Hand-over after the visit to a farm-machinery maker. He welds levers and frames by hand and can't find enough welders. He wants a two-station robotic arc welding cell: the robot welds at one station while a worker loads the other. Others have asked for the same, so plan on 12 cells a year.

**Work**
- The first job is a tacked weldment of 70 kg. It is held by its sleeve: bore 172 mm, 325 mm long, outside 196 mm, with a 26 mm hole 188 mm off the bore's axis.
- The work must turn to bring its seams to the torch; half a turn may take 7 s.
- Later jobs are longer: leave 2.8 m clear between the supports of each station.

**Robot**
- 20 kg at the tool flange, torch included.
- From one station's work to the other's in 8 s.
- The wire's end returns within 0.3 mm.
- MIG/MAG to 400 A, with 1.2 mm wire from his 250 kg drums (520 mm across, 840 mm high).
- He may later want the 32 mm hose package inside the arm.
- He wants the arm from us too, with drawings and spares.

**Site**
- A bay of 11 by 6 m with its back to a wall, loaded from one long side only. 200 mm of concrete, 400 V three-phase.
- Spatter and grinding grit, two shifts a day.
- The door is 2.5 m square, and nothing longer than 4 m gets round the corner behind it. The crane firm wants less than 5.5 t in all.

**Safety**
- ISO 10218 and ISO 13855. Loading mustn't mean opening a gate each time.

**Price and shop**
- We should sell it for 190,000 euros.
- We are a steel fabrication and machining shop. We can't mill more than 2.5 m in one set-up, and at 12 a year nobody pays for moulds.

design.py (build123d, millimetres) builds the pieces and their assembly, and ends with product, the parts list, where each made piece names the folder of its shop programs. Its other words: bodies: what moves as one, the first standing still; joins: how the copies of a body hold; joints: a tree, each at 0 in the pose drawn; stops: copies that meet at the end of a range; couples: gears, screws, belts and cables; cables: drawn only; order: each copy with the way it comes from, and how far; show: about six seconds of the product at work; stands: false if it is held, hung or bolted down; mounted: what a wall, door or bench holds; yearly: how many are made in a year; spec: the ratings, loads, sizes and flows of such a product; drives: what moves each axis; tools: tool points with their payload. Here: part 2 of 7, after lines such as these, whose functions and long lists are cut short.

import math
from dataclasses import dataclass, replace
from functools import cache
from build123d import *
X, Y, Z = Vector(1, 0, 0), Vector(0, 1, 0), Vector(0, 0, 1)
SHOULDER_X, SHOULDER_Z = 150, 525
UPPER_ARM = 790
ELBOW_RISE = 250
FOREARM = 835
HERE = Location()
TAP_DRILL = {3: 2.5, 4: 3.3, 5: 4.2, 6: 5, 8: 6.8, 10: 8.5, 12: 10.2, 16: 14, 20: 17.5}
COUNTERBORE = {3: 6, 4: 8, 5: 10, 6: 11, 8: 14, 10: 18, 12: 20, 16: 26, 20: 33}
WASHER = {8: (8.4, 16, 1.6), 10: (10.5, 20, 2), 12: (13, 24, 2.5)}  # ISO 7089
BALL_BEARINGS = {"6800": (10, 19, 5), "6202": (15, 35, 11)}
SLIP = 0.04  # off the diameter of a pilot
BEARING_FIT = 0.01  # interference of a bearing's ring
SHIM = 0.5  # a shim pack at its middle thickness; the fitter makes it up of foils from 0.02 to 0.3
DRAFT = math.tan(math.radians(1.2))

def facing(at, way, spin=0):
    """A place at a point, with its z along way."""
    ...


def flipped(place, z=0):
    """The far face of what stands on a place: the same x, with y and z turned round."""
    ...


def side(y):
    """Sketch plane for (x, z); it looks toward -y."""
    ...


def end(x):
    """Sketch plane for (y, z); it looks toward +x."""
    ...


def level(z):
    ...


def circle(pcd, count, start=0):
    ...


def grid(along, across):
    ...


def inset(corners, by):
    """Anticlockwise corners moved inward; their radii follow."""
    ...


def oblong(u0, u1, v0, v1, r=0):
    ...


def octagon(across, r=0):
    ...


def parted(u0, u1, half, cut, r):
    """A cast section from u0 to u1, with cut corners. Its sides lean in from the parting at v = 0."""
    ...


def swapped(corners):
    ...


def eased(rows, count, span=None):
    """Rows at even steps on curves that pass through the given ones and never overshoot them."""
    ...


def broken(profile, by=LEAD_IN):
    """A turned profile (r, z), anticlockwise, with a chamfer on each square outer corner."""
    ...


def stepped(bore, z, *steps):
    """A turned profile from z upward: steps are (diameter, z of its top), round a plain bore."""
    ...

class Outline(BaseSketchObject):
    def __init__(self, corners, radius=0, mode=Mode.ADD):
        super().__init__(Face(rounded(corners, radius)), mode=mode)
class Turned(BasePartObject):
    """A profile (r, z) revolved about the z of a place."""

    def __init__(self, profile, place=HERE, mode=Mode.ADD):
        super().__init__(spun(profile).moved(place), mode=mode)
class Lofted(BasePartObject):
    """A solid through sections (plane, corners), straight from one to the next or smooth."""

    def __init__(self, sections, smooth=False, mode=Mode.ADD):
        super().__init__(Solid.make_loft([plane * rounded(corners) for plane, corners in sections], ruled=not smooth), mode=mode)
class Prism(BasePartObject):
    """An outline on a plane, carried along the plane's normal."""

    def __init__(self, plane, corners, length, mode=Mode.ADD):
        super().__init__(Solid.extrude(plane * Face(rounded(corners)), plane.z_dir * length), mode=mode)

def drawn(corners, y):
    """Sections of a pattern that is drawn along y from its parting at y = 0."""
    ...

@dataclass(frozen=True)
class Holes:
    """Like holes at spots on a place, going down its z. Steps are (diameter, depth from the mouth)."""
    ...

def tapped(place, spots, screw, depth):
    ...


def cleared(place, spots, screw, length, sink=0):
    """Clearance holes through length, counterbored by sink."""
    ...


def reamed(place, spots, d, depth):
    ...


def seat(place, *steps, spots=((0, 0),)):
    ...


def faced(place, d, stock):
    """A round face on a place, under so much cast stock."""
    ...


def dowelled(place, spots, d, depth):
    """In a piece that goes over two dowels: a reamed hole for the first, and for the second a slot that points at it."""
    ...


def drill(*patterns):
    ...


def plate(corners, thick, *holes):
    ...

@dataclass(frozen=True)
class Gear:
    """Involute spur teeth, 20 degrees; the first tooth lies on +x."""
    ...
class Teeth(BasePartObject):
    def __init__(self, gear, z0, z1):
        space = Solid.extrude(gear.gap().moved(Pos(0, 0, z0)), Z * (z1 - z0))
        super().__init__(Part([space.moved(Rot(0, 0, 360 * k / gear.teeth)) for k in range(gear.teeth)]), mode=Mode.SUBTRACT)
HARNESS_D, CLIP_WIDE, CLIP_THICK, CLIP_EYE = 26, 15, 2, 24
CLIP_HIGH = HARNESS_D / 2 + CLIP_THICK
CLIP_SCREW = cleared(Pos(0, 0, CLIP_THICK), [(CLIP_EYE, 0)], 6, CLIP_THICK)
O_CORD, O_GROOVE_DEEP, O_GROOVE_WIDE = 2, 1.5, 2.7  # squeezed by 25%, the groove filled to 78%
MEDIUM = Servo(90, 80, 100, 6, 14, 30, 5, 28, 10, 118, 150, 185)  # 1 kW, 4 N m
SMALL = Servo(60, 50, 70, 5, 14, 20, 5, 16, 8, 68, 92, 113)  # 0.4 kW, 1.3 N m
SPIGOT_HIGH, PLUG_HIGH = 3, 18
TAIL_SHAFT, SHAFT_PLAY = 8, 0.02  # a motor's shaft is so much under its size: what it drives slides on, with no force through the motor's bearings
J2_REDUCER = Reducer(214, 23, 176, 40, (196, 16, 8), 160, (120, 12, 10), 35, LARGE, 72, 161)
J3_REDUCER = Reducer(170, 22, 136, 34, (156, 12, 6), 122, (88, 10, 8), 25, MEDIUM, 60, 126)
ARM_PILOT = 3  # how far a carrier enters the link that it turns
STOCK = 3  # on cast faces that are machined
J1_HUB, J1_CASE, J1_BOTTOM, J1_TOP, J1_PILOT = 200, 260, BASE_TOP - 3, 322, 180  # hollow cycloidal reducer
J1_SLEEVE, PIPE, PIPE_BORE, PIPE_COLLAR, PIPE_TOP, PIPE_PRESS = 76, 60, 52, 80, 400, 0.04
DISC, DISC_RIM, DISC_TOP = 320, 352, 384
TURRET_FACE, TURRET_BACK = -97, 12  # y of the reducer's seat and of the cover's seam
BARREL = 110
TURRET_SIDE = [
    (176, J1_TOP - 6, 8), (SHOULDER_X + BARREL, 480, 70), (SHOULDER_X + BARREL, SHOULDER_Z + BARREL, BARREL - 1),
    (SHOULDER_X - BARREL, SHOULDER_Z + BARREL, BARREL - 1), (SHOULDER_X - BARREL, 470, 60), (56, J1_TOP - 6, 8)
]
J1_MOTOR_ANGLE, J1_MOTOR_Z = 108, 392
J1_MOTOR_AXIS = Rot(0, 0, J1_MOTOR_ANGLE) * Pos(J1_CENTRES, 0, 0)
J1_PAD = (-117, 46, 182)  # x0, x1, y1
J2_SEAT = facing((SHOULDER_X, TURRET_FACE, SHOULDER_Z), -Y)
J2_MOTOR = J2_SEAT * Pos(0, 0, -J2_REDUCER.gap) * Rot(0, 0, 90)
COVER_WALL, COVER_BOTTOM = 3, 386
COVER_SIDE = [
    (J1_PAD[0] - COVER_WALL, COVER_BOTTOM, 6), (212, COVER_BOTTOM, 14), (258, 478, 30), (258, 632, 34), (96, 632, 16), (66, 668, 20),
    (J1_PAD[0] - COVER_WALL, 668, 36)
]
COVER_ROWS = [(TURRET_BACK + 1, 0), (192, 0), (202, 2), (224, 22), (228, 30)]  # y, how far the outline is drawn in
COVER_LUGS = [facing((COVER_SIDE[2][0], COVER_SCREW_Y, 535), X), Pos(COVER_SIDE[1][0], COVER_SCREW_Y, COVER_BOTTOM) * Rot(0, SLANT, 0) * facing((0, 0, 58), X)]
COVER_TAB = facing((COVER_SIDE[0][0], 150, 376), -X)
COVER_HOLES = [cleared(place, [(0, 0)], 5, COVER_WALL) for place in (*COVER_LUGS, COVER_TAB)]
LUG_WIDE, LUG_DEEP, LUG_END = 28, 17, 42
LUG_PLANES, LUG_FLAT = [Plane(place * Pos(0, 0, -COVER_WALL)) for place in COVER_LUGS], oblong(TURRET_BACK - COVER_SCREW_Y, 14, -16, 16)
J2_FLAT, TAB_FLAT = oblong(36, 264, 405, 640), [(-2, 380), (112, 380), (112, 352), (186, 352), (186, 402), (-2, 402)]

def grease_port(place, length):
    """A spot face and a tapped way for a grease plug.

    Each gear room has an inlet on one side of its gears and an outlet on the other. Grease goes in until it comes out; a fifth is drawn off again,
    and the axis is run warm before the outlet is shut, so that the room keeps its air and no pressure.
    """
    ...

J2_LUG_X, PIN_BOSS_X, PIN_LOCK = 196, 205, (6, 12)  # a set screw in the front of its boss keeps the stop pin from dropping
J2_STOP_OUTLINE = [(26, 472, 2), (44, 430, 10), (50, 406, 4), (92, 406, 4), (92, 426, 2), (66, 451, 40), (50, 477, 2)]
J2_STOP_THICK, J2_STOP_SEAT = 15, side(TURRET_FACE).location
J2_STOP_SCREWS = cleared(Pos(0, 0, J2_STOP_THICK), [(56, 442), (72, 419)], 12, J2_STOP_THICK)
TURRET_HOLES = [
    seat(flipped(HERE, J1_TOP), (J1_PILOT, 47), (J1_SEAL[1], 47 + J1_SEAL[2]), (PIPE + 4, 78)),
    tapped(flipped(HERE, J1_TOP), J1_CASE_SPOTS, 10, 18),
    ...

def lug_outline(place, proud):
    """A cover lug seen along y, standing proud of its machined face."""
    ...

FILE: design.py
@cache
def turret_body():
    """As cast, parted at y = 0."""
    r = DISC / 2
    with BuildPart() as body:
        Turned([(0, J1_TOP - 8), (r - 2, J1_TOP - 8), (r, J1_TOP + 2), (r - 2, DISC_RIM), (104, DISC_TOP + 2), (0, DISC_TOP + 2)])
        Prism(end(-r - 1), swapped(parted(J1_TOP - 6, DISC_TOP, r + 1, 0, 0)), DISC + 2, mode=Mode.INTERSECT)
        Lofted(drawn(TURRET_SIDE, TURRET_FACE - STOCK))
        Lofted(drawn(TURRET_SIDE, TURRET_BACK))
        Lofted(drawn([(70, J1_TOP - 5, 6), (175, J1_TOP - 5, 8), (206, COVER_BOTTOM - 2, 6), (70, COVER_BOTTOM - 2, 6)], 92))  # skirt under the cover
        # meets the upper arm's lug, past the forward end of J2
        Lofted(drawn([(120, J1_TOP - 5, 6), (J2_LUG_X, J1_TOP - 5, 6), (J2_LUG_X, 352, 8), (160, 392, 8), (120, 392, 6)], -122))
        Lofted(drawn([(150, J1_TOP - 4, 6), (PIN_BOSS_X, J1_TOP - 4, 6), (PIN_BOSS_X, 380, 6), (150, 380, 6)], -76))  # boss of the J1 stop pin
        Lofted(drawn(oblong(J1_PAD[0] - 6, J1_PAD[1], 356, J1_MOTOR_Z + 6, 4), J1_PAD[2]))
        for place in COVER_LUGS:
            Lofted(drawn(lug_outline(place, 2), LUG_END))
    return body.part


@cache
def turret_rooms():
    """What the three cores leave: the J1 gear room, and the rooms of the J2 reducer and motor."""
    with BuildPart() as gears:
        Turned(stepped(0, J1_TOP - 8, (J1_PILOT - 2 * STOCK, J1_TOP + 16), (J1_PILOT + 26, J1_TOP + 44), (PIPE - 2, DISC_TOP + 16)))
        Turned(stepped(0, J1_MOTOR_Z - 56, (50, J1_MOTOR_Z + 10)), J1_MOTOR_AXIS)
    with BuildPart() as reducer:
        Turned(stepped(0, 1 - J2_REDUCER.deep, (J2_REDUCER.spigot - 2 * STOCK, STOCK + 1)), J2_SEAT)
    with BuildPart() as motor:
        Turned(stepped(0, -38, (166, -STOCK)), J2_MOTOR)
        Prism(side(-4), [(116, 352, 8), (142, 352, 8), (150, 370, 8), (186, 370, 8), (214, 424, 8), (58, 424, 8), (64, 386, 8), (116, 380, 8)], 66)  # hollow under the barrel
        Prism(side(-4), oblong(110, 190, 400, 470, 8), 16)
        Prism(side(-10), oblong(128, 170, 340, 366, 8), -84)
    return gears.part, reducer.part, motor.part


@cache
def make_turret():
    with BuildPart() as turret:
        add(turret_body())
        add(turret_rooms(), mode=Mode.SUBTRACT)
        split(bisect_by=level(J1_TOP))
        Prism(side(TURRET_FACE), J2_FLAT, 10, mode=Mode.SUBTRACT)
        Prism(end(J1_PAD[0]), TAB_FLAT, -10, mode=Mode.SUBTRACT)
        for plane in LUG_PLANES:
            Prism(plane, LUG_FLAT, 4, mode=Mode.SUBTRACT)
        drill(*TURRET_HOLES)
    return turret.part


@cache
def make_j2_stop():
    return plate(J2_STOP_OUTLINE, J2_STOP_THICK, J2_STOP_SCREWS)


def shell_rows(outline, rows, wall):
    """Sections of a box cover along y; with wall, of the room inside, which is open at the first row."""
    ys = [rows[0][0] - bool(wall), *(y - wall * k / (len(rows) - 2) for k, (y, _) in enumerate(rows[1:]))]
    return [(side(y), inset(outline, by + wall * (1.1 if k > 1 else 1))) for k, (y, (_, by)) in enumerate(zip(ys, rows))]


@cache
def make_turret_cover():
    """Hides the J1 and J2 motors."""
    with BuildPart() as cover:
        Lofted(shell_rows(COVER_SIDE, COVER_ROWS, 0))
        Lofted(shell_rows(COVER_SIDE, COVER_ROWS, COVER_WALL), mode=Mode.SUBTRACT)
        Prism(level(COVER_BOTTOM - 1), oblong(J1_PAD[0], 70, 0, J1_PAD[2] + 4), 14, mode=Mode.SUBTRACT)  # round the J1 motor's pad
        Prism(side(COVER_ROWS[0][0]), [(-100, 640), (-92, 630), (92, 630), (64, 666), (-100, 666)], -COVER_WALL)  # closes the hump
        with BuildSketch(side(COVER_ROWS[0][0])):  # closes the corner over the barrel
            Outline([(SHOULDER_X, SHOULDER_Z + 27), (256, SHOULDER_Z + 27), (256, 630, 33), (SHOULDER_X, 630)])
            with Locations((SHOULDER_X, SHOULDER_Z)):
                Circle(BARREL - 10, mode=Mode.SUBTRACT)
        extrude(amount=-COVER_WALL)
        Prism(Plane(COVER_TAB), oblong(-14, 14, -24, 10, 4), -COVER_WALL)
        drill(*COVER_HOLES)
    return cover.part


@cache
def make_eyebolt():
    """DIN 580 M12."""
    with BuildPart() as eye:
        Turned(broken(stepped(0, -17, (12, 0), (30, 10))))
        with Locations(facing((0, 0, 27), Y)):
            Torus(21, 6)
    return eye.part


# ================================================================ upper arm
J2_OUT = facing((0, TURRET_FACE, 0), -Y)
ELBOW_FACE = -128  # y of the J3 reducer's seat
J3_OUT = facing((0, ELBOW_FACE, UPPER_ARM), -Y)
ARM_WALL, ARM_WEB = 11, 24
FOOT_DISC = (0, TURRET_FACE - J2_REDUCER.out + ARM_PILOT, -218, 110, 73)  # z, inner y, outer y, radius, radius of the screw recess
HEAD_DISC = (UPPER_ARM, ELBOW_FACE - J3_REDUCER.out + ARM_PILOT, -240, 88, 56)
# z, y0, y1, half depth
ARM_ROWS = [
    (20, -210, -129, 102), (90, -224, -131, 90), (160, -238, -140, 73), (240, -249, -150, 66), (420, -258, -165, 63), (600, -261, -174, 62),
    (690, -254, -172, 66), (775, -233, -160, 80)
]
ARM_ROOM = (90, 718)
CORE_HOLES, CORE_HOLE = (260, 440, 610), (26, 50)  # ovals in the inner face
HARNESS_PADS, PAD_Y, PAD_SIZE, PAD_STOCK = (290, 640), -264, (64, 36), 2
ARM_STOP, ARM_STOP_HALF = (118, 150, -101), 26  # z0, z1, y; half its length
BLOCK_SPOTS = [(-23, 0), (23, 0)]
PAD_PLACES = [facing((0, PAD_Y, z), -Y) for z in HARNESS_PADS]


def disc_holes(out, g):
    """Each screw bears on a hardened washer, in a spot face."""
    size = g.out_bolts[2]
    holes = cleared(out * Pos(0, 0, g.out + ARM_WEB + 2), g.out_spots(), size, ARM_WEB + 2, 2)
    return replace(holes, steps=((WASHER[size][1] + 2, holes.sink), holes.steps[-1]), sink=holes.sink - WASHER[size][2])


# The screws, drawn to 50 and 32 kN, press their washers into the T6 casting with 230 MPa. Friction then holds 5400 and 2100 N m, twice the peaks.
ARM_FOOT_HOLES, ARM_HEAD_HOLES = disc_holes(J2_OUT, J2_REDUCER), disc_holes(J3_OUT, J3_REDUCER)
ARM_FACES = ((J2_OUT, J2_REDUCER), (J3_OUT, J3_REDUCER))
ARM_DOWEL_SLOTS = [g.dowel_slot(out) for out, g in ARM_FACES]
ARM_OUTLETS = [grease_port(out * Pos(0, 0, g.out + ARM_WEB + 2), ARM_WEB + 3) for out, g in ARM_FACES]  # of J2's and J3's grease, in the middle of each recess
# For a block against the elbow's lug, where a site limits J3 mechanically
J3_STOP_THREADS = tapped(facing((-HEAD_DISC[3], 0, UPPER_ARM), -X), [(y, 0) for y in (-172, -200)], 10, 18)
ARM_CLAMP_HOLES = cleared(side(PAD_Y).location, [(0, z) for z in CORE_HOLES], 8, 30)  # under the shield; they hold the casting
PAD_THREADS = [tapped(place, BLOCK_SPOTS, 6, 12) for place in PAD_PLACES]
ARM_SEATS = [
    *(faced(facing((0, inner, z), Y), 2 * r + 4, 9) for z, inner, _, r, _ in (FOOT_DISC, HEAD_DISC)),
    *(seat(flipped(out, g.out - ARM_PILOT), (g.carrier + SLIP, ARM_PILOT)) for out, g in ARM_FACES),
]


def arm_sections(rows, wall):
    return [(level(z), swapped(parted(y0 + wall, y1 - wall, half - wall, 0, 18 - wall))) for z, y0, y1, half in rows]


def arm_lug(z0, z1, y0, y1, half):
    """Sections of a lug that is drawn along x from the parting."""
    return [(end(x), inset(oblong(y0, y1, z0, z1, 5), DRAFT * abs(x))) for x in (-half, 0, half)]


@cache
def upper_arm_body():
    """As cast, parted at x = 0."""
    with BuildPart() as body:
        for z, inner, outer, r, recess in (FOOT_DISC, HEAD_DISC):
            Turned([(0, -inner - 8), (r, -inner - 2), (r, -outer - 16), (r - 5, -outer - 7), (recess + 4, -outer), (0, -outer + 3)], facing((0, 0, z), -Y))
        Lofted(arm_sections(eased(ARM_ROWS, 12), 0), smooth=True)
        for z in HARNESS_PADS:
            Lofted(arm_lug(z - PAD_SIZE[1] / 2, z + PAD_SIZE[1] / 2, PAD_Y - PAD_STOCK, -243, PAD_SIZE[0] / 2 + 1))
        Lofted(arm_lug(*ARM_STOP[:2], -146, ARM_STOP[2], ARM_STOP_HALF))
    return body.part


@cache
def upper_arm_rooms():
    """The hollow shank with its three core holes, and the two screw recesses."""
    with BuildPart() as shank:
        Lofted(arm_sections(eased(ARM_ROWS, 11, ARM_ROOM), ARM_WALL), smooth=True)
        with BuildSketch(side(-140)):
            with Locations(*[(0, z) for z in CORE_HOLES]):
                SlotOverall(CORE_HOLE[1], CORE_HOLE[0], rotation=90)
        extrude(amount=70)
    rooms = [shank.part]
    for (z, inner, outer, _, r), g in ((FOOT_DISC, J2_REDUCER), (HEAD_DISC, J3_REDUCER)):
        floor = -inner + ARM_PILOT + ARM_WEB + 2
        with BuildPart() as recess:
            Turned([(0, floor), (r - 2, floor), (r, floor + 2), (r + 2, -outer + 20), (0, -outer + 20)], facing((0, 0, z), -Y))
        rooms.append(recess.part)
    return rooms


@cache
def make_upper_arm():
    with BuildPart() as arm:
        add(upper_arm_body())
        add(upper_arm_rooms(), mode=Mode.SUBTRACT)
        split(bisect_by=side(PAD_Y), keep=Keep.BOTTOM)
        drill(*ARM_SEATS, ARM_FOOT_HOLES, ARM_HEAD_HOLES, ARM_CLAMP_HOLES, *PAD_THREADS, *ARM_DOWEL_SLOTS, *ARM_OUTLETS, J3_STOP_THREADS)
    return arm.part


BLOCK_HIGH, BLOCK_LONG = 31, 24
BLOCK_HOLES = cleared(Pos(0, 0, BLOCK_HIGH), BLOCK_SPOTS, 6, BLOCK_HIGH, 6)
BLOCK_SIDE_Z, BLOCK_THREAD_AT = 15, -7
BLOCK_THREADS = [tapped(facing((way * PAD_SIZE[0] / 2, BLOCK_THREAD_AT, BLOCK_SIDE_Z), X * way), [(0, 0)], 4, 9) for way in (1, -1)]
SHIELD_THICK, SHIELD_RADIUS, SHIELD_LEG, SHIELD_Z = 1.5, 2, 31, (110, 700)
SHIELD_TOP = BLOCK_HIGH + SHIELD_RADIUS + SHIELD_THICK
SHIELD_HOLES = [cleared(pad * holes.place * Pos(0, 0, SHIELD_THICK), [(0, 0)], 4, SHIELD_THICK) for pad in PAD_PLACES for holes in BLOCK_THREADS]


@cache
def make_harness_block():
    """Holds the sleeved harness to the arm and carries its shield."""
    with BuildPart() as block:
        Prism(level(0), oblong(-PAD_SIZE[0] / 2, PAD_SIZE[0] / 2, -BLOCK_LONG / 2, BLOCK_LONG / 2), BLOCK_HIGH)
        Prism(
            side(BLOCK_LONG), [(-HARNESS_D / 2 - 1, -1), (HARNESS_D / 2 + 1, -1), (HARNESS_D / 2 + 1, HARNESS_D, 12), (-HARNESS_D / 2 - 1, HARNESS_D, 12)],
            2 * BLOCK_LONG, mode=Mode.SUBTRACT
        )
        drill(BLOCK_HOLES, *BLOCK_THREADS)
    return block.part


@cache
def make_harness_shield():
    half, top, t, r = PAD_SIZE[0] / 2, PAD_Y - SHIELD_TOP, SHIELD_THICK, SHIELD_RADIUS
    with BuildPart() as shield:
        with BuildSketch(level(SHIELD_Z[0])):
            Outline([
                (-half - t, top + SHIELD_LEG), (-half - t, top, r + t), (half + t, top, r + t), (half + t, top + SHIELD_LEG), (half, top + SHIELD_LEG),
                (half, top + t, r), (-half, top + t, r), (-half, top + SHIELD_LEG)
            ])
        extrude(amount=SHIELD_Z[1] - SHIELD_Z[0])
        drill(*SHIELD_HOLES)
    return shield.part


# ================================================================ elbow, J3 and J4
J3_SEAT = facing((0, ELBOW_FACE, 0), -Y)
J3_MOTOR = J3_SEAT * Pos(0, 0, -J3_REDUCER.gap) * Rot(0, 0, 90)
J3_SEAL = (25, 40, 7)
HEAD_ACROSS, HEAD_FRONT, HEAD_BACK = 204, 90, -100  # the octagon round J4
HEAD_ROWS = [(HEAD_BACK - 5, 184), (-84, HEAD_ACROSS), (62, HEAD_ACROSS), (HEAD_FRONT + 5, 180)]  # x, across flats
NECK_SIDE = [(-90, -90, 89), (90, -90, 89), (82, 120, 60), (70, 215, 8), (-84, 215, 8), (-90, 100, 60)]
NECK_Y, SHELF_Z, SHELF_Y = -94, 128, 80
J4_BEARING, J4_INNER, J4_OUTER = (80, 165, 22), (97, 10), (148, 10)  # crossed roller ring RU124
J4_BEARING_X = 50
J4_FRONT_SEAL, J4_REAR_SEAL = (115, 130, 12), (70, 85, 8)
J4_AXIS = facing((0, 0, ELBOW_RISE), X)
J4_WHEEL_X, J4_PINION_X, J4_OFFSET = -52, -70.5, 35

# The spur stage and the pinion's bearings are alike at J4, J5 and J6
MOTOR_PINION, SPUR_WHEEL = Gear(0.8, 17), Gear(0.8, 34)
SPUR_CENTRES = (MOTOR_PINION.pitch + SPUR_WHEEL.pitch) / 2
DRIVE_PLATE, SPUR_Z, SPUR_TOP, SPUR_ROOM = 40, -10, -2, 17  # the spur pair runs in a recess of the plate
SPUR_BORE, SPUR_KEY, SPUR_KEYWAY, SPUR_HUB = 12, 4, 7.8, 20
# A matched pair of 7202 B (C 8.8 kN, C0 4.4 kN) stands back to back. Both go on from the pinion's tail, the front one against the collar behind its head.
# The lock nut clamps their inner rings on a sleeve, which is ground to one length with the outer spacer, so the pair keeps the preload that it is sold with.
# The shims before and behind the outer rings set the pinion's depth, and leave that stack proud of the joint face by the nip.
# The plate then clamps it with 14 kN, and still with 5 kN when the housing is 35 K warmer.
# J5's thrust is 1.7 kN rated and 2.5 kN at its peak: L10 is 160 million turns at the rated torque, or 35 000 h at half of it and a quarter of top speed.
PINION_BEARING, MESH_SHIM, PINION_COLLAR, LOCK_NUT = (15, 35, 11), (30, 34.9, SHIM), (19, 3), (22, 4, 1)  # the nut: diameter, width, pitch
PINION_TAIL = SPUR_Z - LOCK_NUT[1] - 2
MESH_GAP, STACK_NIP = 0.05, 0.05


@dataclass(frozen=True)
class Stage:
    """A hypoid pinion along the z of place, from the face of its drive plate; its motor lies toward x."""

    place: Location
    deep: float  # of the bearings' seat
    head: tuple  # z0 and z1 of the teeth
    pitch: float
    tips: float
    ratio: float

    @property
    def motor(self):
        return self.place * Pos(SPUR_CENTRES, 0, -DRIVE_PLATE)

    @property
    def shims(self):
        """z of the rear and of the front one."""
        return -STACK_NIP / 2, self.deep + STACK_NIP / 2 - SHIM

    @property
    def bearings(self):
        rear, front = self.shims
        return rear + SHIM, front - PINION_BEARING[2]

    @property
    def spacer(self):
        rear, front = self.bearings
        return broken(stepped(MESH_SHIM[0], rear + PINION_BEARING[2], (MESH_SHIM[1], front)), 0.3)

    @property
    def sleeve(self):
        rear, front = self.bearings
        return broken(stepped(PINION_BEARING[0] + 0.1, rear + PINION_BEARING[2], (PINION_COLLAR[0], front)), 0.3)

    def case_hole(self):
        return seat(flipped(self.place), (PINION_BEARING[1], self.deep), (PINION_COLLAR[0] + 2, self.head[0] + 8))

    def plate_recess(self):
        return seat(self.place, (MESH_SHIM[0], SPUR_ROOM))


J4_STAGE = Stage(Pos(J4_PINION_X, J4_OFFSET, SHELF_Z) * Rot(0, 0, 180), 50, (65, 84), 13, 15.4, 40)
J4_MOTOR = J4_STAGE.motor * Rot(0, 0, -90)
J4_PLATE_SPOTS = [(-30, 18), (-30, -22), (20, -34)]
J4_DOWEL_SPOTS = [(-30, -2), (22, -20)]
REAR_FLAT = oblong(-95, 95, 192, 345)
J4_PORTS = [grease_port(facing(Vector(-20, 0, ELBOW_RISE) + way * (HEAD_ACROSS / 2), way), 22) for way in (Z, -Y)]
J3_INLET = grease_port(facing((-86, ELBOW_FACE + J3_REDUCER.deep + 1, 0), -X), 22)  # into the gap behind the reducer
FEEDER_FACE = facing((HEAD_BACK, 0, 316), -X)
FEEDER_LEG_SPOTS = [(-55, 10), (55, 10), (-24, -12), (24, -12)]
ELBOW_COVER_SIDE = [(-132, -94, 30), (92, -94, 16), (92, 70, 14), (60, 106, 14), (-132, 106, 22)]
ELBOW_COVER_ROWS = [(0, 0), (168, 0), (177, 2), (196, 19), (200, 26)]
ELBOW_COVER_SPOTS = [(55, -55), (-55, -55), (74, 62)]  # (x, z)
PILLAR, PILLAR_FOOT = 16, 6
ELBOW_COVER_HOLES = cleared(
    flipped(side(ELBOW_COVER_ROWS[-1][0]).location), [(x, -z) for x, z in ELBOW_COVER_SPOTS], 5, ELBOW_COVER_ROWS[-1][0], ELBOW_COVER_ROWS[-1][0] - PILLAR_FOOT
)
HARNESS_ENTRY = (CLIP_HIGH, 26, 38)  # y, z, width of the notch in the cover's front
ELBOW_CLIP = facing((78, 0, HARNESS_ENTRY[1]), Y, 90)  # holds the harness behind that notch
NECK_HOLES = [  # hold the casting
    cleared(end(90).location, [(-47, 96), (-47, 132)], 8, 34),
    cleared(flipped(end(-92).location), [(-47, -96), (-47, -132)], 8, 30),
    cleared(side(NECK_Y).location, [(-40, 112), (32, 112)], 8, 16),
]
ELBOW_HOLES = [
    seat(J3_SEAT, (J3_REDUCER.spigot, J3_REDUCER.deep + 2), (J3_SEAL[1], J3_REDUCER.deep + 2 + J3_SEAL[2]), (32, J3_REDUCER.gap)),
    J3_REDUCER.housing_holes(J3_SEAT, 15),
    faced(flipped(J3_MOTOR), 136, 68),
    seat(flipped(J3_MOTOR), (MEDIUM.spigot, 4)),
    tapped(flipped(J3_MOTOR), MEDIUM.spots(), 6, 14),
    tapped(flipped(side(0).location), ELBOW_COVER_HOLES.spots, 5, 12),
    seat(J4_AXIS * Pos(0, 0, HEAD_FRONT), (J4_BEARING[1] + SLIP, HEAD_FRONT - J4_BEARING_X), (134, 72)),
    tapped(J4_AXIS * Pos(0, 0, J4_BEARING_X), circle(*J4_OUTER), 5, 14),
    seat(flipped(J4_AXIS, HEAD_BACK), (J4_REAR_SEAL[1], J4_REAR_SEAL[2]), (74, 22)),
    tapped(FEEDER_FACE, FEEDER_LEG_SPOTS, 8, 16),
    J4_STAGE.case_hole(),
    tapped(flipped(J4_STAGE.place), [(x, -y) for x, y in J4_PLATE_SPOTS], 5, 12),
    *dowelled(flipped(J4_STAGE.place), [(x, -y) for x, y in J4_DOWEL_SPOTS], 4, 8),
    J3_INLET,
    *J4_PORTS,
    tapped(ELBOW_CLIP, CLIP_SCREW.spots, 6, 12),
]


def head_section(across):
    return swapped(parted(ELBOW_RISE - across / 2, ELBOW_RISE + across / 2, across / 2, 0.29 * across, 12))


@cache
def elbow_body():
    """As cast, parted at y = 0."""
    with BuildPart() as body:
        Lofted([(end(x), head_section(across)) for x, across in HEAD_ROWS])
        Prism(level(100), parted(HEAD_BACK - 4.5, HEAD_FRONT + 4.5, 110, 0, 0), 300, mode=Mode.INTERSECT)
        Lofted([*drawn(NECK_SIDE, NECK_Y + 8), (side(NECK_Y), inset(NECK_SIDE, 9))])
        Turned([(0, 0), (88.5, 0), (86, -ELBOW_FACE + STOCK), (0, -ELBOW_FACE + STOCK)], facing((0, 0, 0), -Y))
        Lofted(drawn([(-124, SHELF_Z - 5, 5), (-26, SHELF_Z - 5, 5), (10, 170, 20), (10, 214, 6), (-84, 214, 6), (-124, 156, 10)], SHELF_Y))
        Lofted(drawn([(-12, -80, 4), (-12, -116, 8), (24, -116, 8), (38, -74, 4)], -120))  # meets a J3 stop block, where one is fitted
    return body.part


@cache
def elbow_rooms():
    """The J4 gear room, the J3 motor's room and the J3 reducer's."""
    with BuildPart() as gears:
        Turned(stepped(0, HEAD_BACK - 6, (68, -82), (140, -48), (176, 24), (128, J4_BEARING_X + STOCK), (J4_BEARING[1] - 2 * STOCK, HEAD_FRONT + 6)), J4_AXIS)
        Turned(stepped(0, -8, (PINION_BEARING[1] - 2 * STOCK, J4_STAGE.deep - STOCK), (PINION_COLLAR[0] + 2 - 2 * STOCK, 80)), J4_STAGE.place)
    with BuildPart() as motor:
        Lofted([
            (side(y), inset([(-66, -66, 65), (66, -66, 65), (66, 20, 40), (58, 128, 24), (-66, 128, 24)], DRAFT * -y))
            for y in (0, ELBOW_FACE + J3_REDUCER.gap + STOCK)
        ])
        Prism(side(-14), oblong(-68, 60, 76, 150, 12), 66)  # hollow of the neck
    with BuildPart() as reducer:
        Turned(stepped(0, 1 - J3_REDUCER.deep, (J3_REDUCER.spigot - 2 * STOCK, STOCK + 1)), J3_SEAT)
    return gears.part, motor.part, reducer.part


@cache
def make_elbow():
    with BuildPart() as elbow:
        add(elbow_body())
        add(elbow_rooms(), mode=Mode.SUBTRACT)
        split(bisect_by=side(ELBOW_FACE), keep=Keep.BOTTOM)
        split(bisect_by=end(HEAD_FRONT), keep=Keep.BOTTOM)
        Prism(end(HEAD_BACK), REAR_FLAT, -14, mode=Mode.SUBTRACT)
        Prism(level(SHELF_Z), oblong(-130, -10, 0, SHELF_Y + 5), -10, mode=Mode.SUBTRACT)
        drill(*ELBOW_HOLES, *NECK_HOLES)
    return elbow.part

@cache
def make_elbow_cover():
    """Hides the J3 and J4 motors."""
    with BuildPart() as cover:
        Lofted(shell_rows(ELBOW_COVER_SIDE, ELBOW_COVER_ROWS, 0))
        Lofted(shell_rows(ELBOW_COVER_SIDE, ELBOW_COVER_ROWS, COVER_WALL), mode=Mode.SUBTRACT)
        with BuildSketch(side(0)):
            with Locations(*ELBOW_COVER_SPOTS):
                Circle(PILLAR / 2)
        extrude(amount=-ELBOW_COVER_ROWS[-1][0] + 1)
        Prism(level(48), oblong(-140, -24, -1, SHELF_Y + 14), 70, mode=Mode.SUBTRACT)  # round the J4 motor and its leads
        y, z, wide = HARNESS_ENTRY
        Prism(end(85), oblong(-wide, y + wide / 2, z - wide / 2, z + wide / 2, 14), 10, mode=Mode.SUBTRACT)
        drill(ELBOW_COVER_HOLES)
    return cover.part


MOTOR_SEAL = (25, 35, 7)  # runs on a small motor's pinion, and keeps the grease from the motor
PINION_SOCKET = (SPIGOT_HIGH + 1, 14.5, MOTOR_SEAL[0])  # of that pinion: z0 and z1 from the flange, diameter
MOTOR_SEAL_Z = SPIGOT_HIGH + 0.5


def motor_seat(place):
    """O-ring step, pilot, seal seat and threads for a small servo whose flange lies on place."""
    return [
        seat(flipped(place), SMALL.o_step(), (SMALL.spigot, MOTOR_SEAL_Z)),
        seat(flipped(place, MOTOR_SEAL_Z), MOTOR_SEAL[1:], (PINION_SOCKET[2] + 1, DRIVE_PLATE - MOTOR_SEAL_Z)),
        tapped(flipped(place), SMALL.spots(), SMALL.screw, 10)
    ]


J4_PLATE_OUTLINE = oblong(-38, 52, -40, 32, 6)
J4_PLATE_SCREWS = cleared(flipped(HERE, -DRIVE_PLATE), [(x, -y) for x, y in J4_PLATE_SPOTS], 5, DRIVE_PLATE, 10)
J4_PLATE_HOLES = [replace(J4_STAGE, place=HERE).plate_recess(), *motor_seat(Pos(SPUR_CENTRES, 0, -DRIVE_PLATE)), J4_PLATE_SCREWS, reamed(HERE, J4_DOWEL_SPOTS, 4, 8)]


@cache
def make_j4_plate():
    """Houses the J4 spur pair, on flange sealant, clamps the pinion's bearings and carries the motor."""
    with BuildPart() as cover:
        Prism(level(0), J4_PLATE_OUTLINE, -DRIVE_PLATE)
        drill(*J4_PLATE_HOLES)
    return cover.part


J4_BORE, J4_HUB_FLANGE, J4_WHEEL_SPOTS = 60, 10, circle(79, 8)
# An O-ring between the hub's end and the forearm's spigot shuts the grease out of the cable bore, and one round the ring keeps it in the housing
J4_HUB_O_RING, J4_RING_O_RING, J4_SPIGOT_X = 75, 162, J4_BEARING_X + J4_BEARING[2] - 4
J4_HUB_PILOT, J4_SHOULDER = (J4_BEARING[0] - SLIP, J4_SPIGOT_X - O_GROOVE_DEEP), (87, J4_WHEEL_X + SHIM)
J4_HUB_TAIL = HEAD_BACK + 1.5  # it turns clear of the feeder's bracket
J4_HUB = broken(stepped(
    J4_BORE, J4_HUB_TAIL, (J4_REAR_SEAL[0] - SLIP, J4_SHOULDER[1]), (J4_SHOULDER[0], J4_BEARING_X - J4_HUB_FLANGE), (110, J4_BEARING_X), J4_HUB_PILOT,
    (J4_BEARING[0] - 2 * O_GROOVE_WIDE, J4_SPIGOT_X - 0.2)
), 0.3)
J4_HUB_SCREWS = cleared(flipped(HERE, J4_BEARING_X - J4_HUB_FLANGE), circle(*J4_INNER), 5, J4_HUB_FLANGE)
J4_HUB_THREADS = tapped(flipped(HERE, J4_SHOULDER[1]), J4_WHEEL_SPOTS, 4, 12)
J4_RING_THICK = HEAD_FRONT - J4_BEARING_X - J4_BEARING[2]
J4_RING = broken([
    *stepped(J4_FRONT_SEAL[1], 0, (J4_RING_O_RING, O_GROOVE_WIDE), (J4_BEARING[1] - 0.1, J4_RING_THICK))[:-1], (J4_FRONT_SEAL[0] / 2 + 1, J4_RING_THICK),
    (J4_FRONT_SEAL[0] / 2 + 1, J4_RING_THICK - 4), (J4_FRONT_SEAL[1] / 2, J4_RING_THICK - 4)
])
J4_RING_SCREWS = cleared(Pos(0, 0, J4_RING_THICK), circle(*J4_OUTER), 5, J4_RING_THICK, 6)


@cache
def make_j4_hub():
    """The forearm's hollow root, hardened and ground where its seal runs."""
    with BuildPart() as hub:
        Turned(J4_HUB)
        drill(J4_HUB_SCREWS, J4_HUB_THREADS)
    return hub.part


@cache
def make_j4_ring():
    """Clamps the J4 bearing, with an O-ring round it, and holds its seal."""
    with BuildPart() as ring:
        Turned(J4_RING)
        drill(J4_RING_SCREWS)
    return ring.part


@dataclass(frozen=True)
class Crown:
    """A hypoid wheel: its back on z = 0, its teeth toward +z, as far as their pitch plane."""

    bore: float
    inner: float
    outside: float
    web: float
    high: float
    teeth: int
    holes: Holes
    dowels: tuple = ()


J4_CROWN = Crown(J4_REAR_SEAL[0], 104, 128, 6, J4_WHEEL_X - J4_PINION_X - J4_STAGE.pitch / 2, 80, cleared(Pos(0, 0, 6), J4_WHEEL_SPOTS, 4, 6))


def make_crown(c):
    with BuildPart() as crown:
        Turned([
            (c.bore / 2, 0), (c.inner / 2 + 4, 0), (c.inner / 2 + 4.5, 0.5), (c.outside / 2, 0.5), (c.outside / 2, c.high), (c.inner / 2, c.high),
            (c.inner / 2, c.web), (c.bore / 2, c.web)
        ])
        with BuildSketch(level(c.high)):
            with PolarLocations((c.inner + c.outside) / 4, c.teeth):
                Rectangle(0.75 * (c.outside - c.inner), 1.2 * c.inner / c.teeth, rotation=30)
        extrude(amount=-1.2, mode=Mode.SUBTRACT)
        drill(c.holes)
        if c.dowels:
            drill(*dowelled(flipped(HERE), [(x, -y) for x, y in c.dowels], 4, c.web + 1))
    return crown.part


@dataclass(frozen=True)
class WheelShim:
    """Lies between a hypoid wheel and its shoulder, and sets the pair's backlash."""

    bore: float
    outside: float
    holes: tuple


J4_SHIM = WheelShim(J4_CROWN.bore + 0.2, J4_SHOULDER[0], (cleared(Pos(0, 0, SHIM), J4_WHEEL_SPOTS, 4, SHIM),))


def wheel_shim(s):
    with BuildPart() as shim:
        Turned(stepped(s.bore, 0, (s.outside, SHIM)))
        drill(*s.holes)
    return shim.part


@cache
def make_j4_wheel_shim():
    return wheel_shim(J4_SHIM)


def make_hypoid_pinion(stage):
    """Bought as a lapped pair with its wheel, and the two roll on their pitch surfaces. Its teeth stand out as far as its neck."""
    (z0, z1), (rear, front), (bore, _, wide) = stage.head, stage.bearings, PINION_BEARING
    with BuildPart() as pinion:
        Turned(broken(
            stepped(
                0, PINION_TAIL, (SPUR_BORE, SPUR_Z), (SPUR_BORE - 0.02, rear + 1), (bore - BEARING_FIT, front), (bore + BEARING_FIT, front + wide),
                (PINION_COLLAR[0], front + wide + PINION_COLLAR[1]), (stage.tips, z0), (stage.pitch - 2 * MESH_GAP, z1)
            ),
            0.3
        ))
        Prism(level(SPUR_Z + 1), oblong(0, SPUR_KEYWAY - 0.4, 0.02 - SPUR_KEY / 2, SPUR_KEY / 2 - 0.02), 8)  # key, DIN 6885
    return pinion.part


def turned(profile):
    with BuildPart() as ring:
        Turned(profile)
    return ring.part


@cache
def make_j4_spacer():
    """Between the outer rings of the pinion's bearings."""
    return turned(J4_STAGE.spacer)


@cache
def make_j4_preload_sleeve():
    return turned(J4_STAGE.sleeve)


@cache
def make_lock_nut():
    """Slotted nut KM1 with a locking insert."""
    d, wide, _ = LOCK_NUT
    with BuildPart() as nut:
        Turned(broken(stepped(SPUR_BORE, 0, (d, wide))))
        with PolarLocations(d / 2, 4):
            Box(4, 3, 2 * wide + 1, mode=Mode.SUBTRACT)
    return nut.part


SPUR_HUB_END = J4_STAGE.bearings[0]
SPUR_WHEEL_BLANK = broken(stepped(SPUR_BORE, SPUR_Z, (SPUR_WHEEL.outside, SPUR_TOP), (SPUR_HUB, SPUR_HUB_END)), 0.3)
MOTOR_PINION_BLANK = broken([  # the two cones lead the seal on, and leave the hob room to run out
    *stepped(0, PINION_SOCKET[0], (PINION_SOCKET[2], PINION_SOCKET[1]))[:-1], (8.5, SMALL.stickout),
    *stepped(0, SMALL.stickout + 6, (11, DRIVE_PLATE + SPUR_Z), (MOTOR_PINION.outside, DRIVE_PLATE + SPUR_TOP))[1:],
], 0.3)
PINION_BORE_END, PINION_KEYWAY_END = SMALL.stickout + 0.5, SMALL.key_end + 0.3
PINION_BORE = seat(flipped(HERE, PINION_SOCKET[0]), (SMALL.shaft, PINION_BORE_END - PINION_SOCKET[0]))
PINION_SCREW = cleared(Pos(0, 0, DRIVE_PLATE + SPUR_TOP), [(0, 0)], 3, DRIVE_PLATE + SPUR_TOP - PINION_BORE_END, 3)


@cache
def make_spur_wheel():
    with BuildPart() as wheel:
        Turned(SPUR_WHEEL_BLANK)
        Teeth(SPUR_WHEEL, SPUR_Z, SPUR_TOP)
        Prism(level(SPUR_Z), oblong(0, SPUR_KEYWAY, -SPUR_KEY / 2, SPUR_KEY / 2), SPUR_HUB_END - SPUR_Z, mode=Mode.SUBTRACT)
    return wheel.part


@cache
def make_motor_pinion():
    """Slides on over the key, and is clamped against the shaft's collar by an end screw in thread lock, which also seals its hole."""
    with BuildPart() as pinion:
        Turned(MOTOR_PINION_BLANK)
        Teeth(MOTOR_PINION, DRIVE_PLATE + SPUR_Z, DRIVE_PLATE + SPUR_TOP)
        drill(PINION_BORE, PINION_SCREW)
        Prism(level(PINION_SOCKET[0]), oblong(0, SMALL.keyway(), -SMALL.key / 2, SMALL.key / 2), PINION_KEYWAY_END - PINION_SOCKET[0], mode=Mode.SUBTRACT)
    return pinion.part


# ================================================================ forearm
# Every lip seal runs on hardened, ground steel. On the forearm and on the wrist hub that is a sleeve, shrunk on and held by the bearing
ROOT_X, ROOT_D, ROOT_END, SLEEVE_PRESS = J4_BEARING_X + J4_BEARING[2], 108, HEAD_FRONT + 2, 0.06
J4_SLEEVE = broken(stepped(ROOT_D - SLEEVE_PRESS, ROOT_X, (J4_FRONT_SEAL[0], ROOT_END)), 1)
TUBE_ACROSS, TUBE_WALL, TUBE_END, SEAM = 116, 7, 612, 670
CASE_HALF, CASE_OUT, LID_SEAT, CASE_IN = 63, -118, -100, -45  # the side case: half its width, and y of its faces
SEAM_IN, POCKET_FLOOR = CASE_IN + 8, -42
CASE_ROWS = [(290, -50, -20, 24), (330, -64, -14, 40), (365, -88, -14, 55), (398, -103, -14, CASE_HALF), (600, -103, -14, CASE_HALF)]  # x, y0, y1, half width
POCKET = (395, SEAM - 18, 55)  # x0, x1, half width; motors and bracket keep 5 mm from its cast walls, and 3 from the window's
WINDOW = oblong(-110, -44, -38, 52, 4)
MOTOR_Y, PINION_Y, SPUR_SIDE = -77, -97, 4
J5_OFFSET, J6_OFFSET = -23, 15
PLATE_FACE, WRIST_SEAT = SEAM + DRIVE_PLATE, 75


def wrist_stage(z, *teeth):
    return Stage(Plane((PLATE_FACE, PINION_Y, z), x_dir=(0, MOTOR_Y - PINION_Y, SPUR_SIDE), z_dir=X).location, WRIST_SEAT, *teeth)


J5_STAGE, J6_STAGE = wrist_stage(J5_OFFSET, (89, 103), 13, 14.6, 40), wrist_stage(J6_OFFSET, (100, 113), 9, 10.8, 7.5)
J6_MOTOR = facing(J6_STAGE.motor.position, X, -90)
BRACKET_X, BRACKET_THICK, BRACKET_END, BRACKET_HALF = 513, 14, 547, 49
J5_MOTOR = facing((BRACKET_X, *tuple(J5_STAGE.motor.position)[1:]), X, 90)
BRACKET_FOOT, BRACKET_SOLE, BRACKET_TOP = CASE_IN - 0.5, 6, -108
BRACKET_SPOTS, BRACKET_DOWELS = ([(BRACKET_END - 8, way * z) for way in (1, -1)] for z in (42, 30))
LID_SPOTS = [(x, way * 59) for x in (440, 490, 560, 632) for way in (1, -1)]
OUTER_BOLTS, INNER_BOLTS, SEAM_DOWELS = ([(y, way * 57) for way in (1, -1)] for y in (-108, -53, -80))
SEAM_SCREWS = cleared(flipped(end(POCKET[1]).location), OUTER_BOLTS, 4, SEAM - POCKET[1])
LID_FLAT, BRACKET_FLAT = oblong(375, POCKET[1], -66, 66), oblong(BRACKET_X - 5, BRACKET_END + 5, 1.5 - POCKET[2], POCKET[2] - 1.5, 6.5)
CABLE_HOLE = (432, 22)  # (x, z), from the tube into the side case
BRACKET_PAD_HOLES = [tapped(side(BRACKET_FOOT).location, BRACKET_SPOTS, 5, 12), reamed(side(BRACKET_FOOT).location, BRACKET_DOWELS, 4, 8)]
FOREARM_HOLES = [
    seat(flipped(end(J4_SPIGOT_X).location), (J4_BORE, 44)),
    tapped(flipped(end(ROOT_X).location), circle(*J4_INNER), 5, 15),
    tapped(side(LID_SEAT).location, LID_SPOTS, 4, 12),
    seat(side(POCKET_FLOOR).location, (24, 20), spots=[CABLE_HOLE]),
    SEAM_SCREWS,
    tapped(end(SEAM).location, INNER_BOLTS, 4, 20),
    *dowelled(end(SEAM).location, SEAM_DOWELS, 4, 8),
]


def tube_section(across, flat=0):
    return parted(flat - across / 2, across / 2, across / 2, 0.29 * across, 14)


@cache
def forearm_body():
    """As cast, parted at z = 0."""
    with BuildPart() as body:
        Lofted([(end(x), tube_section(across)) for x, across in ((HEAD_FRONT + 3, TUBE_ACROSS - 14), (HEAD_FRONT + 18, TUBE_ACROSS), (TUBE_END + 2, TUBE_ACROSS))])
        Prism(side(100), parted(0, TUBE_END, 70, 0, 0), 200, mode=Mode.INTERSECT)
        Turned(
            [(0, ROOT_X - 10), (ROOT_D / 2 + STOCK, ROOT_X - 6), (ROOT_D / 2 + STOCK, HEAD_FRONT + 6), (ROOT_D / 2 - 5, HEAD_FRONT + 26), (0, HEAD_FRONT + 26)],
            facing((0, 0, 0), X)
        )
        Lofted([(end(x), parted(y0, y1, half, 0, 3)) for x, y0, y1, half in eased(CASE_ROWS[:4], 6)], smooth=True)
        x0, y0, y1, half = CASE_ROWS[3]
        plan = [
            (x0, y0, 0), (POCKET[1] - 2, y0, 0), (POCKET[1] - 2, CASE_OUT, 0), (SEAM + 4, CASE_OUT, 0), (SEAM + 4, SEAM_IN, 0),
            (TUBE_END + 10, SEAM_IN, 0), (TUBE_END - 12, y1, 0), (x0, y1, 0)
        ]
        Lofted([(level(z), [(x0 if x == x0 else u, v, 0) for (x, _, _), (u, v, _) in zip(plan, inset(plan, DRAFT * abs(z)))]) for z in (-half, 0, half)])
    return body.part


@cache
def forearm_rooms():
    """The conduit bore, and the motor pocket with its window."""
    inside = TUBE_ACROSS - 2 * TUBE_WALL
    with BuildPart() as bore:
        Lofted([
            (end(x), tube_section(across, flat))
            for x, across, flat in ((ROOT_X + 26, J4_BORE - 6, 0), (ROOT_X + 60, inside, 0), (300, inside, 0), (380, inside, 16), (SEAM + 10, inside, 16))
        ])
        Turned(stepped(0, ROOT_X - 12, (J4_BORE - 2 * STOCK - 2, ROOT_X + 30)), facing((0, 0, 0), X))
    with BuildPart() as pocket:
        Prism(side(POCKET_FLOOR), oblong(POCKET[0], POCKET[1], -POCKET[2], POCKET[2], 8), 83)
        Prism(end(POCKET[1] - 10), WINDOW, 40)
        Prism(side(CASE_IN - 7), oblong(POCKET[0] - 24, POCKET[0] + 10, -42, 42, 8), 28)  # hollow of the nose
        # the pad of the J5 bracket
        Prism(side(POCKET_FLOOR), oblong(BRACKET_X - 1, BRACKET_END + 1, -BRACKET_HALF - 1, BRACKET_HALF + 1, 3), 5.5, mode=Mode.SUBTRACT)
    return bore.part, pocket.part


@cache
def make_forearm():
    with BuildPart() as arm:
        add(forearm_body())
        add(forearm_rooms(), mode=Mode.SUBTRACT)
        split(bisect_by=end(SEAM), keep=Keep.BOTTOM)
        root = broken(stepped(0, J4_SPIGOT_X, (J4_BEARING[0] - 0.02, ROOT_X), (ROOT_D, ROOT_END)))
        Turned([(0, 50), (70, 50), (70, ROOT_END), (ROOT_D / 2, ROOT_END), *root[-4::-1]], facing((0, 0, 0), X), mode=Mode.SUBTRACT)
        Prism(side(LID_SEAT), LID_FLAT, 30, mode=Mode.SUBTRACT)
        Prism(side(BRACKET_FOOT), BRACKET_FLAT, 4, mode=Mode.SUBTRACT)
        drill(*FOREARM_HOLES, *BRACKET_PAD_HOLES)
    return arm.part


@cache
def make_j4_sleeve():
    with BuildPart() as sleeve:
        Turned(J4_SLEEVE)
    return sleeve.part


# x, y of its top, half width, chamfer
LID_ROWS = [(390, -102, 58, 1.2), (404, -110, 61, 6), (428, CASE_OUT, CASE_HALF - 0.5, 8), (POCKET[1] - 0.5, CASE_OUT, CASE_HALF - 0.5, 8)]
LID_HOLES = cleared(side(CASE_OUT).location, LID_SPOTS, 4, LID_SEAT - CASE_OUT, 12)


@cache
def make_lid():
    with BuildPart() as lid:
        Lofted([
            (end(x), [(LID_SEAT, -half, 0), (LID_SEAT, half, 0), (top + cut, half, cut / 3), (top, half - cut, cut), (top, cut - half, cut), (top + cut, -half, cut / 3)])
            for x, top, half, cut in LID_ROWS
        ])
        Prism(side(LID_SEAT), oblong(LID_ROWS[2][0] - 6, POCKET[1] + 5, -52, 52, 4), 12, mode=Mode.SUBTRACT)
        Prism(side(LID_SEAT), oblong(LID_ROWS[1][0] - 3, LID_ROWS[2][0], -50, 50, 4), 5.5, mode=Mode.SUBTRACT)
        with BuildSketch(side(CASE_OUT)):  # notches for the screws of the lid and of the seam
            with Locations(*[(x, z * 1.07) for x, z in LID_SPOTS]):
                Rectangle(COUNTERBORE[4], 8)
        extrude(amount=-LID_HOLES.sink, mode=Mode.SUBTRACT)
        with BuildSketch(end(POCKET[1])):
            with Locations(*[(y - 3, z * 1.02) for y, z in OUTER_BOLTS]):
                Rectangle(26, 13)
        extrude(amount=-6, mode=Mode.SUBTRACT)
        drill(LID_HOLES)
    return lid.part


BRACKET_OUTLINE = oblong(BRACKET_TOP, BRACKET_FOOT, -BRACKET_HALF, BRACKET_HALF)
BRACKET_SCREWS = cleared(side(BRACKET_FOOT - BRACKET_SOLE).location, BRACKET_SPOTS, 5, BRACKET_SOLE)
GROMMET, GROMMET_AT = (18, 14, 22), (42, 0)  # hole, bore, flange; the way of the J6 leads
BRACKET_HOLES = [
    seat(flipped(J5_MOTOR), (SMALL.spigot, BRACKET_THICK)),
    tapped(flipped(J5_MOTOR), SMALL.spots(), SMALL.screw, 10),
    seat(flipped(J5_MOTOR), (GROMMET[0], BRACKET_THICK), spots=[GROMMET_AT]),
    *dowelled(flipped(side(BRACKET_FOOT).location), [(x, -z) for x, z in BRACKET_DOWELS], 4, BRACKET_SOLE + 1),
]


@cache
def make_j5_bracket():
    """Holds the J5 motor behind the J6 motor; two dowels in its foot line it up with the J5 shaft."""
    with BuildPart() as bracket:
        Prism(end(BRACKET_X), BRACKET_OUTLINE, BRACKET_THICK)
        Prism(side(BRACKET_FOOT), oblong(BRACKET_X, BRACKET_END, -BRACKET_HALF, BRACKET_HALF), BRACKET_SOLE)
        drill(*BRACKET_HOLES, BRACKET_SCREWS)
    return bracket.part


@cache
def make_grommet():
    hole, bore, flange = GROMMET
    with BuildPart() as grommet:
        Turned(stepped(bore, -1.5, (flange, 0), (hole, BRACKET_THICK), (flange - 2, BRACKET_THICK + 1.5)))
    return grommet.part


COUPLING = (BRACKET_X + 9, 24, 29)  # x, length, diameter
J5_SHAFT_START = BRACKET_X + SMALL.stickout + 2 - PLATE_FACE
J5_SHAFT_BEARING, J5_SHAFT_SEAL, J5_SHAFT_SHOULDER = BALL_BEARINGS["6800"], (10, 16, 4), SPUR_Z - 10
J5_JOURNALS = [(J5_SHAFT_BEARING[0] - 0.02, J5_SHAFT_SHOULDER - 7), (J5_SHAFT_BEARING[0] + BEARING_FIT, J5_SHAFT_SHOULDER)]  # the bearing slides up to its own seat
J5_SHAFT = broken(stepped(0, J5_SHAFT_START, *J5_JOURNALS, (11.4, SPUR_Z), (MOTOR_PINION.outside, SPUR_TOP)))


@cache
def make_j5_shaft():
    """Runs beside the J6 motor to the J5 spur stage."""
    with BuildPart() as shaft:
        Turned(J5_SHAFT)
        Teeth(MOTOR_PINION, SPUR_Z, SPUR_TOP)
    return shaft.part


@cache
def make_coupling():
    """Two clamp hubs and one steel disc: it carries the J5 shaft's free end and gives by up to a degree, so the shaft runs unbent."""
    _, length, d = COUPLING
    motor, shaft, middle = (SMALL.shaft - SHAFT_PLAY) / 2, J5_JOURNALS[0][0] / 2, length / 2
    with BuildPart() as coupling:
        Turned(broken([(motor, 0), (d / 2, 0), (d / 2, length), (shaft, length), (shaft, middle), (motor, middle)], 1))
        for z in (middle - 1.2, middle + 0.2):
            Turned(stepped(d - 6, z, (d + 1, z + 1)), mode=Mode.SUBTRACT)
        Prism(level(0), oblong(0, SMALL.keyway(), -SMALL.key / 2, SMALL.key / 2), middle - 2, mode=Mode.SUBTRACT)
        for z in (0, length - 8):
            Prism(level(z), oblong(-d, 0, -0.4, 0.4), 8, mode=Mode.SUBTRACT)
    return coupling.part


# ================================================================ wrist gear case and J5
SEAM_OUTLINE = [(SEAM_IN, -CASE_HALF), (SEAM_IN, CASE_HALF), (CASE_OUT + 6, CASE_HALF), (CASE_OUT, CASE_HALF - 6), (CASE_OUT, 6 - CASE_HALF), (CASE_OUT + 6, -CASE_HALF)]
PLATE_SCREWS = cleared(flipped(end(SEAM).location), [(-56, 36), (-107, 45), (-110, -36)], 4, DRIVE_PLATE, 10)
WRIST_PLATE_HOLES = [
    J5_STAGE.plate_recess(),
    seat(J5_STAGE.place * Pos(SPUR_CENTRES, 0), (J5_SHAFT_BEARING[1] - BEARING_FIT, J5_SHAFT_BEARING[2] - J5_SHAFT_SHOULDER), (14, DRIVE_PLATE)),
    seat(flipped(J5_STAGE.motor), J5_SHAFT_SEAL[1:]),
    J6_STAGE.plate_recess(),
    *motor_seat(J6_MOTOR),
    PLATE_SCREWS,
    cleared(end(PLATE_FACE).location, OUTER_BOLTS + INNER_BOLTS, 4, DRIVE_PLATE),
    *(reamed(face, SEAM_DOWELS, 4, 8) for face in (end(PLATE_FACE).location, flipped(end(SEAM).location))),
]


@cache
def make_wrist_plate():
    """Closes the gear case, on flange sealant: it houses both spur pairs, clamps the pinions' bearings and carries the J6 motor."""
    with BuildPart() as wall:
        Prism(end(SEAM), SEAM_OUTLINE, DRIVE_PLATE)
        drill(*WRIST_PLATE_HOLES)
    return wall.part


@cache
def make_wrist_spacer():
    return turned(J5_STAGE.spacer)


@cache
def make_wrist_preload_sleeve():
    return turned(J5_STAGE.sleeve)


WRIST_BEARING, WRIST_SEAL = (60, 90, 13), (70, 80, 5)  # crossed roller bearing CRBH 6013 at J5 and J6
GEAR_FACE, NOSE, CASE_FLANGE, CASE_CHAMFER = -70, 57, 12, 6
NOSE_CUT = NOSE * math.tan(math.pi / 8)
GEAR_CASE_SIDE = [
    (PLATE_FACE, -CASE_HALF, 0), (PLATE_FACE + CASE_FLANGE + 4, -CASE_HALF, 40), (FOREARM + NOSE_CUT, -NOSE, 30), (FOREARM + NOSE, -NOSE_CUT, 30),
    (FOREARM + NOSE, NOSE_CUT, 30), (FOREARM + NOSE_CUT, NOSE, 30), (PLATE_FACE + CASE_FLANGE + 4, CASE_HALF, 40), (PLATE_FACE, CASE_HALF, 0)
]
J5_AXIS = facing((FOREARM, 0, 0), -Y)  # its z is -y
J5_BEARING_Z = 71
RING_THICK, RING_SPOTS = 5, circle(99, 6)
RING_CORD, RING_O_STEP = 1, (WRIST_BEARING[1] + 2.7, 0.75)  # an O-ring under each seal ring: squeezed by 25%, its step filled to 78%
CAP_SPOTS, CAP_O_RING = circle(98, 8, 22.5), 84
INNER_SCREWS = cleared(end(PLATE_FACE + CASE_FLANGE).location, INNER_BOLTS, 4, CASE_FLANGE)
GEAR_CASE_HOLES = [
    seat(flipped(J5_AXIS, -GEAR_FACE), RING_O_STEP, (WRIST_BEARING[1], J5_BEARING_Z + GEAR_FACE + WRIST_BEARING[2]), (82, GEAR_FACE - CASE_OUT)),
    tapped(flipped(J5_AXIS, -GEAR_FACE), RING_SPOTS, 3, 8),
    tapped(J5_AXIS * Pos(0, 0, -CASE_OUT), CAP_SPOTS, 4, 7.5),
    J5_STAGE.case_hole(),
    J6_STAGE.case_hole(),
    tapped(flipped(end(PLATE_FACE).location), PLATE_SCREWS.spots, 4, 14),
    tapped(flipped(end(PLATE_FACE).location), OUTER_BOLTS, 4, 14),
    cleared(flipped(end(PLATE_FACE).location), INNER_BOLTS, 4, CASE_FLANGE),
    *dowelled(flipped(end(PLATE_FACE).location), [(y, -z) for y, z in SEAM_DOWELS], 4, 8),
]


@cache
def make_gear_case():
    with BuildPart() as case:
        Prism(side(CASE_IN), GEAR_CASE_SIDE, CASE_IN - CASE_OUT)
        outer = case.faces().sort_by(Axis.Y)[0]
        chamfer(outer.edges().sort_by(Axis.X)[1:], CASE_CHAMFER)
        Prism(side(GEAR_FACE), oblong(PLATE_FACE + CASE_FLANGE, 900, -70, 70), -40, mode=Mode.SUBTRACT)
        drill(*GEAR_CASE_HOLES)
    return case.part


CAP_ACROSS, CAP_THICK, RIDGE_HIGH, RIDGE_HALF, RIDGE_ANGLE = 108, 7, 4, 22, -22.5
CAP_OUTLINE, CAP_CHAMFER, RIDGE_CHAMFER = octagon(CAP_ACROSS, 24), 1.5, 3.5
CAP_SCREWS = cleared(Pos(0, 0, CAP_THICK), CAP_SPOTS, 4, CAP_THICK, 3)
CAP_PORTS = Holes(Pos(0, 0, CAP_THICK), circle(66, 2, RIDGE_ANGLE + 90), ((6, CAP_THICK + 2), (TAP_DRILL[6], CAP_THICK + 4)), "tap", 6)
CAP_THREADS = tapped(Pos(0, 0, CAP_THICK + RIDGE_HIGH) * Rot(0, 0, RIDGE_ANGLE), [(-26, 0), (26, 11), (26, -11)], 5, 6)  # blind, in the ridge, for a hose guide
CAP_HOLES = [CAP_SCREWS, CAP_PORTS, CAP_THREADS]
CAP_RIDGE = [tuple((Rot(0, 0, RIDGE_ANGLE) * Pos(x, y)).position)[:2] + (10,) for x, y in grid(76, 2 * RIDGE_HALF)]
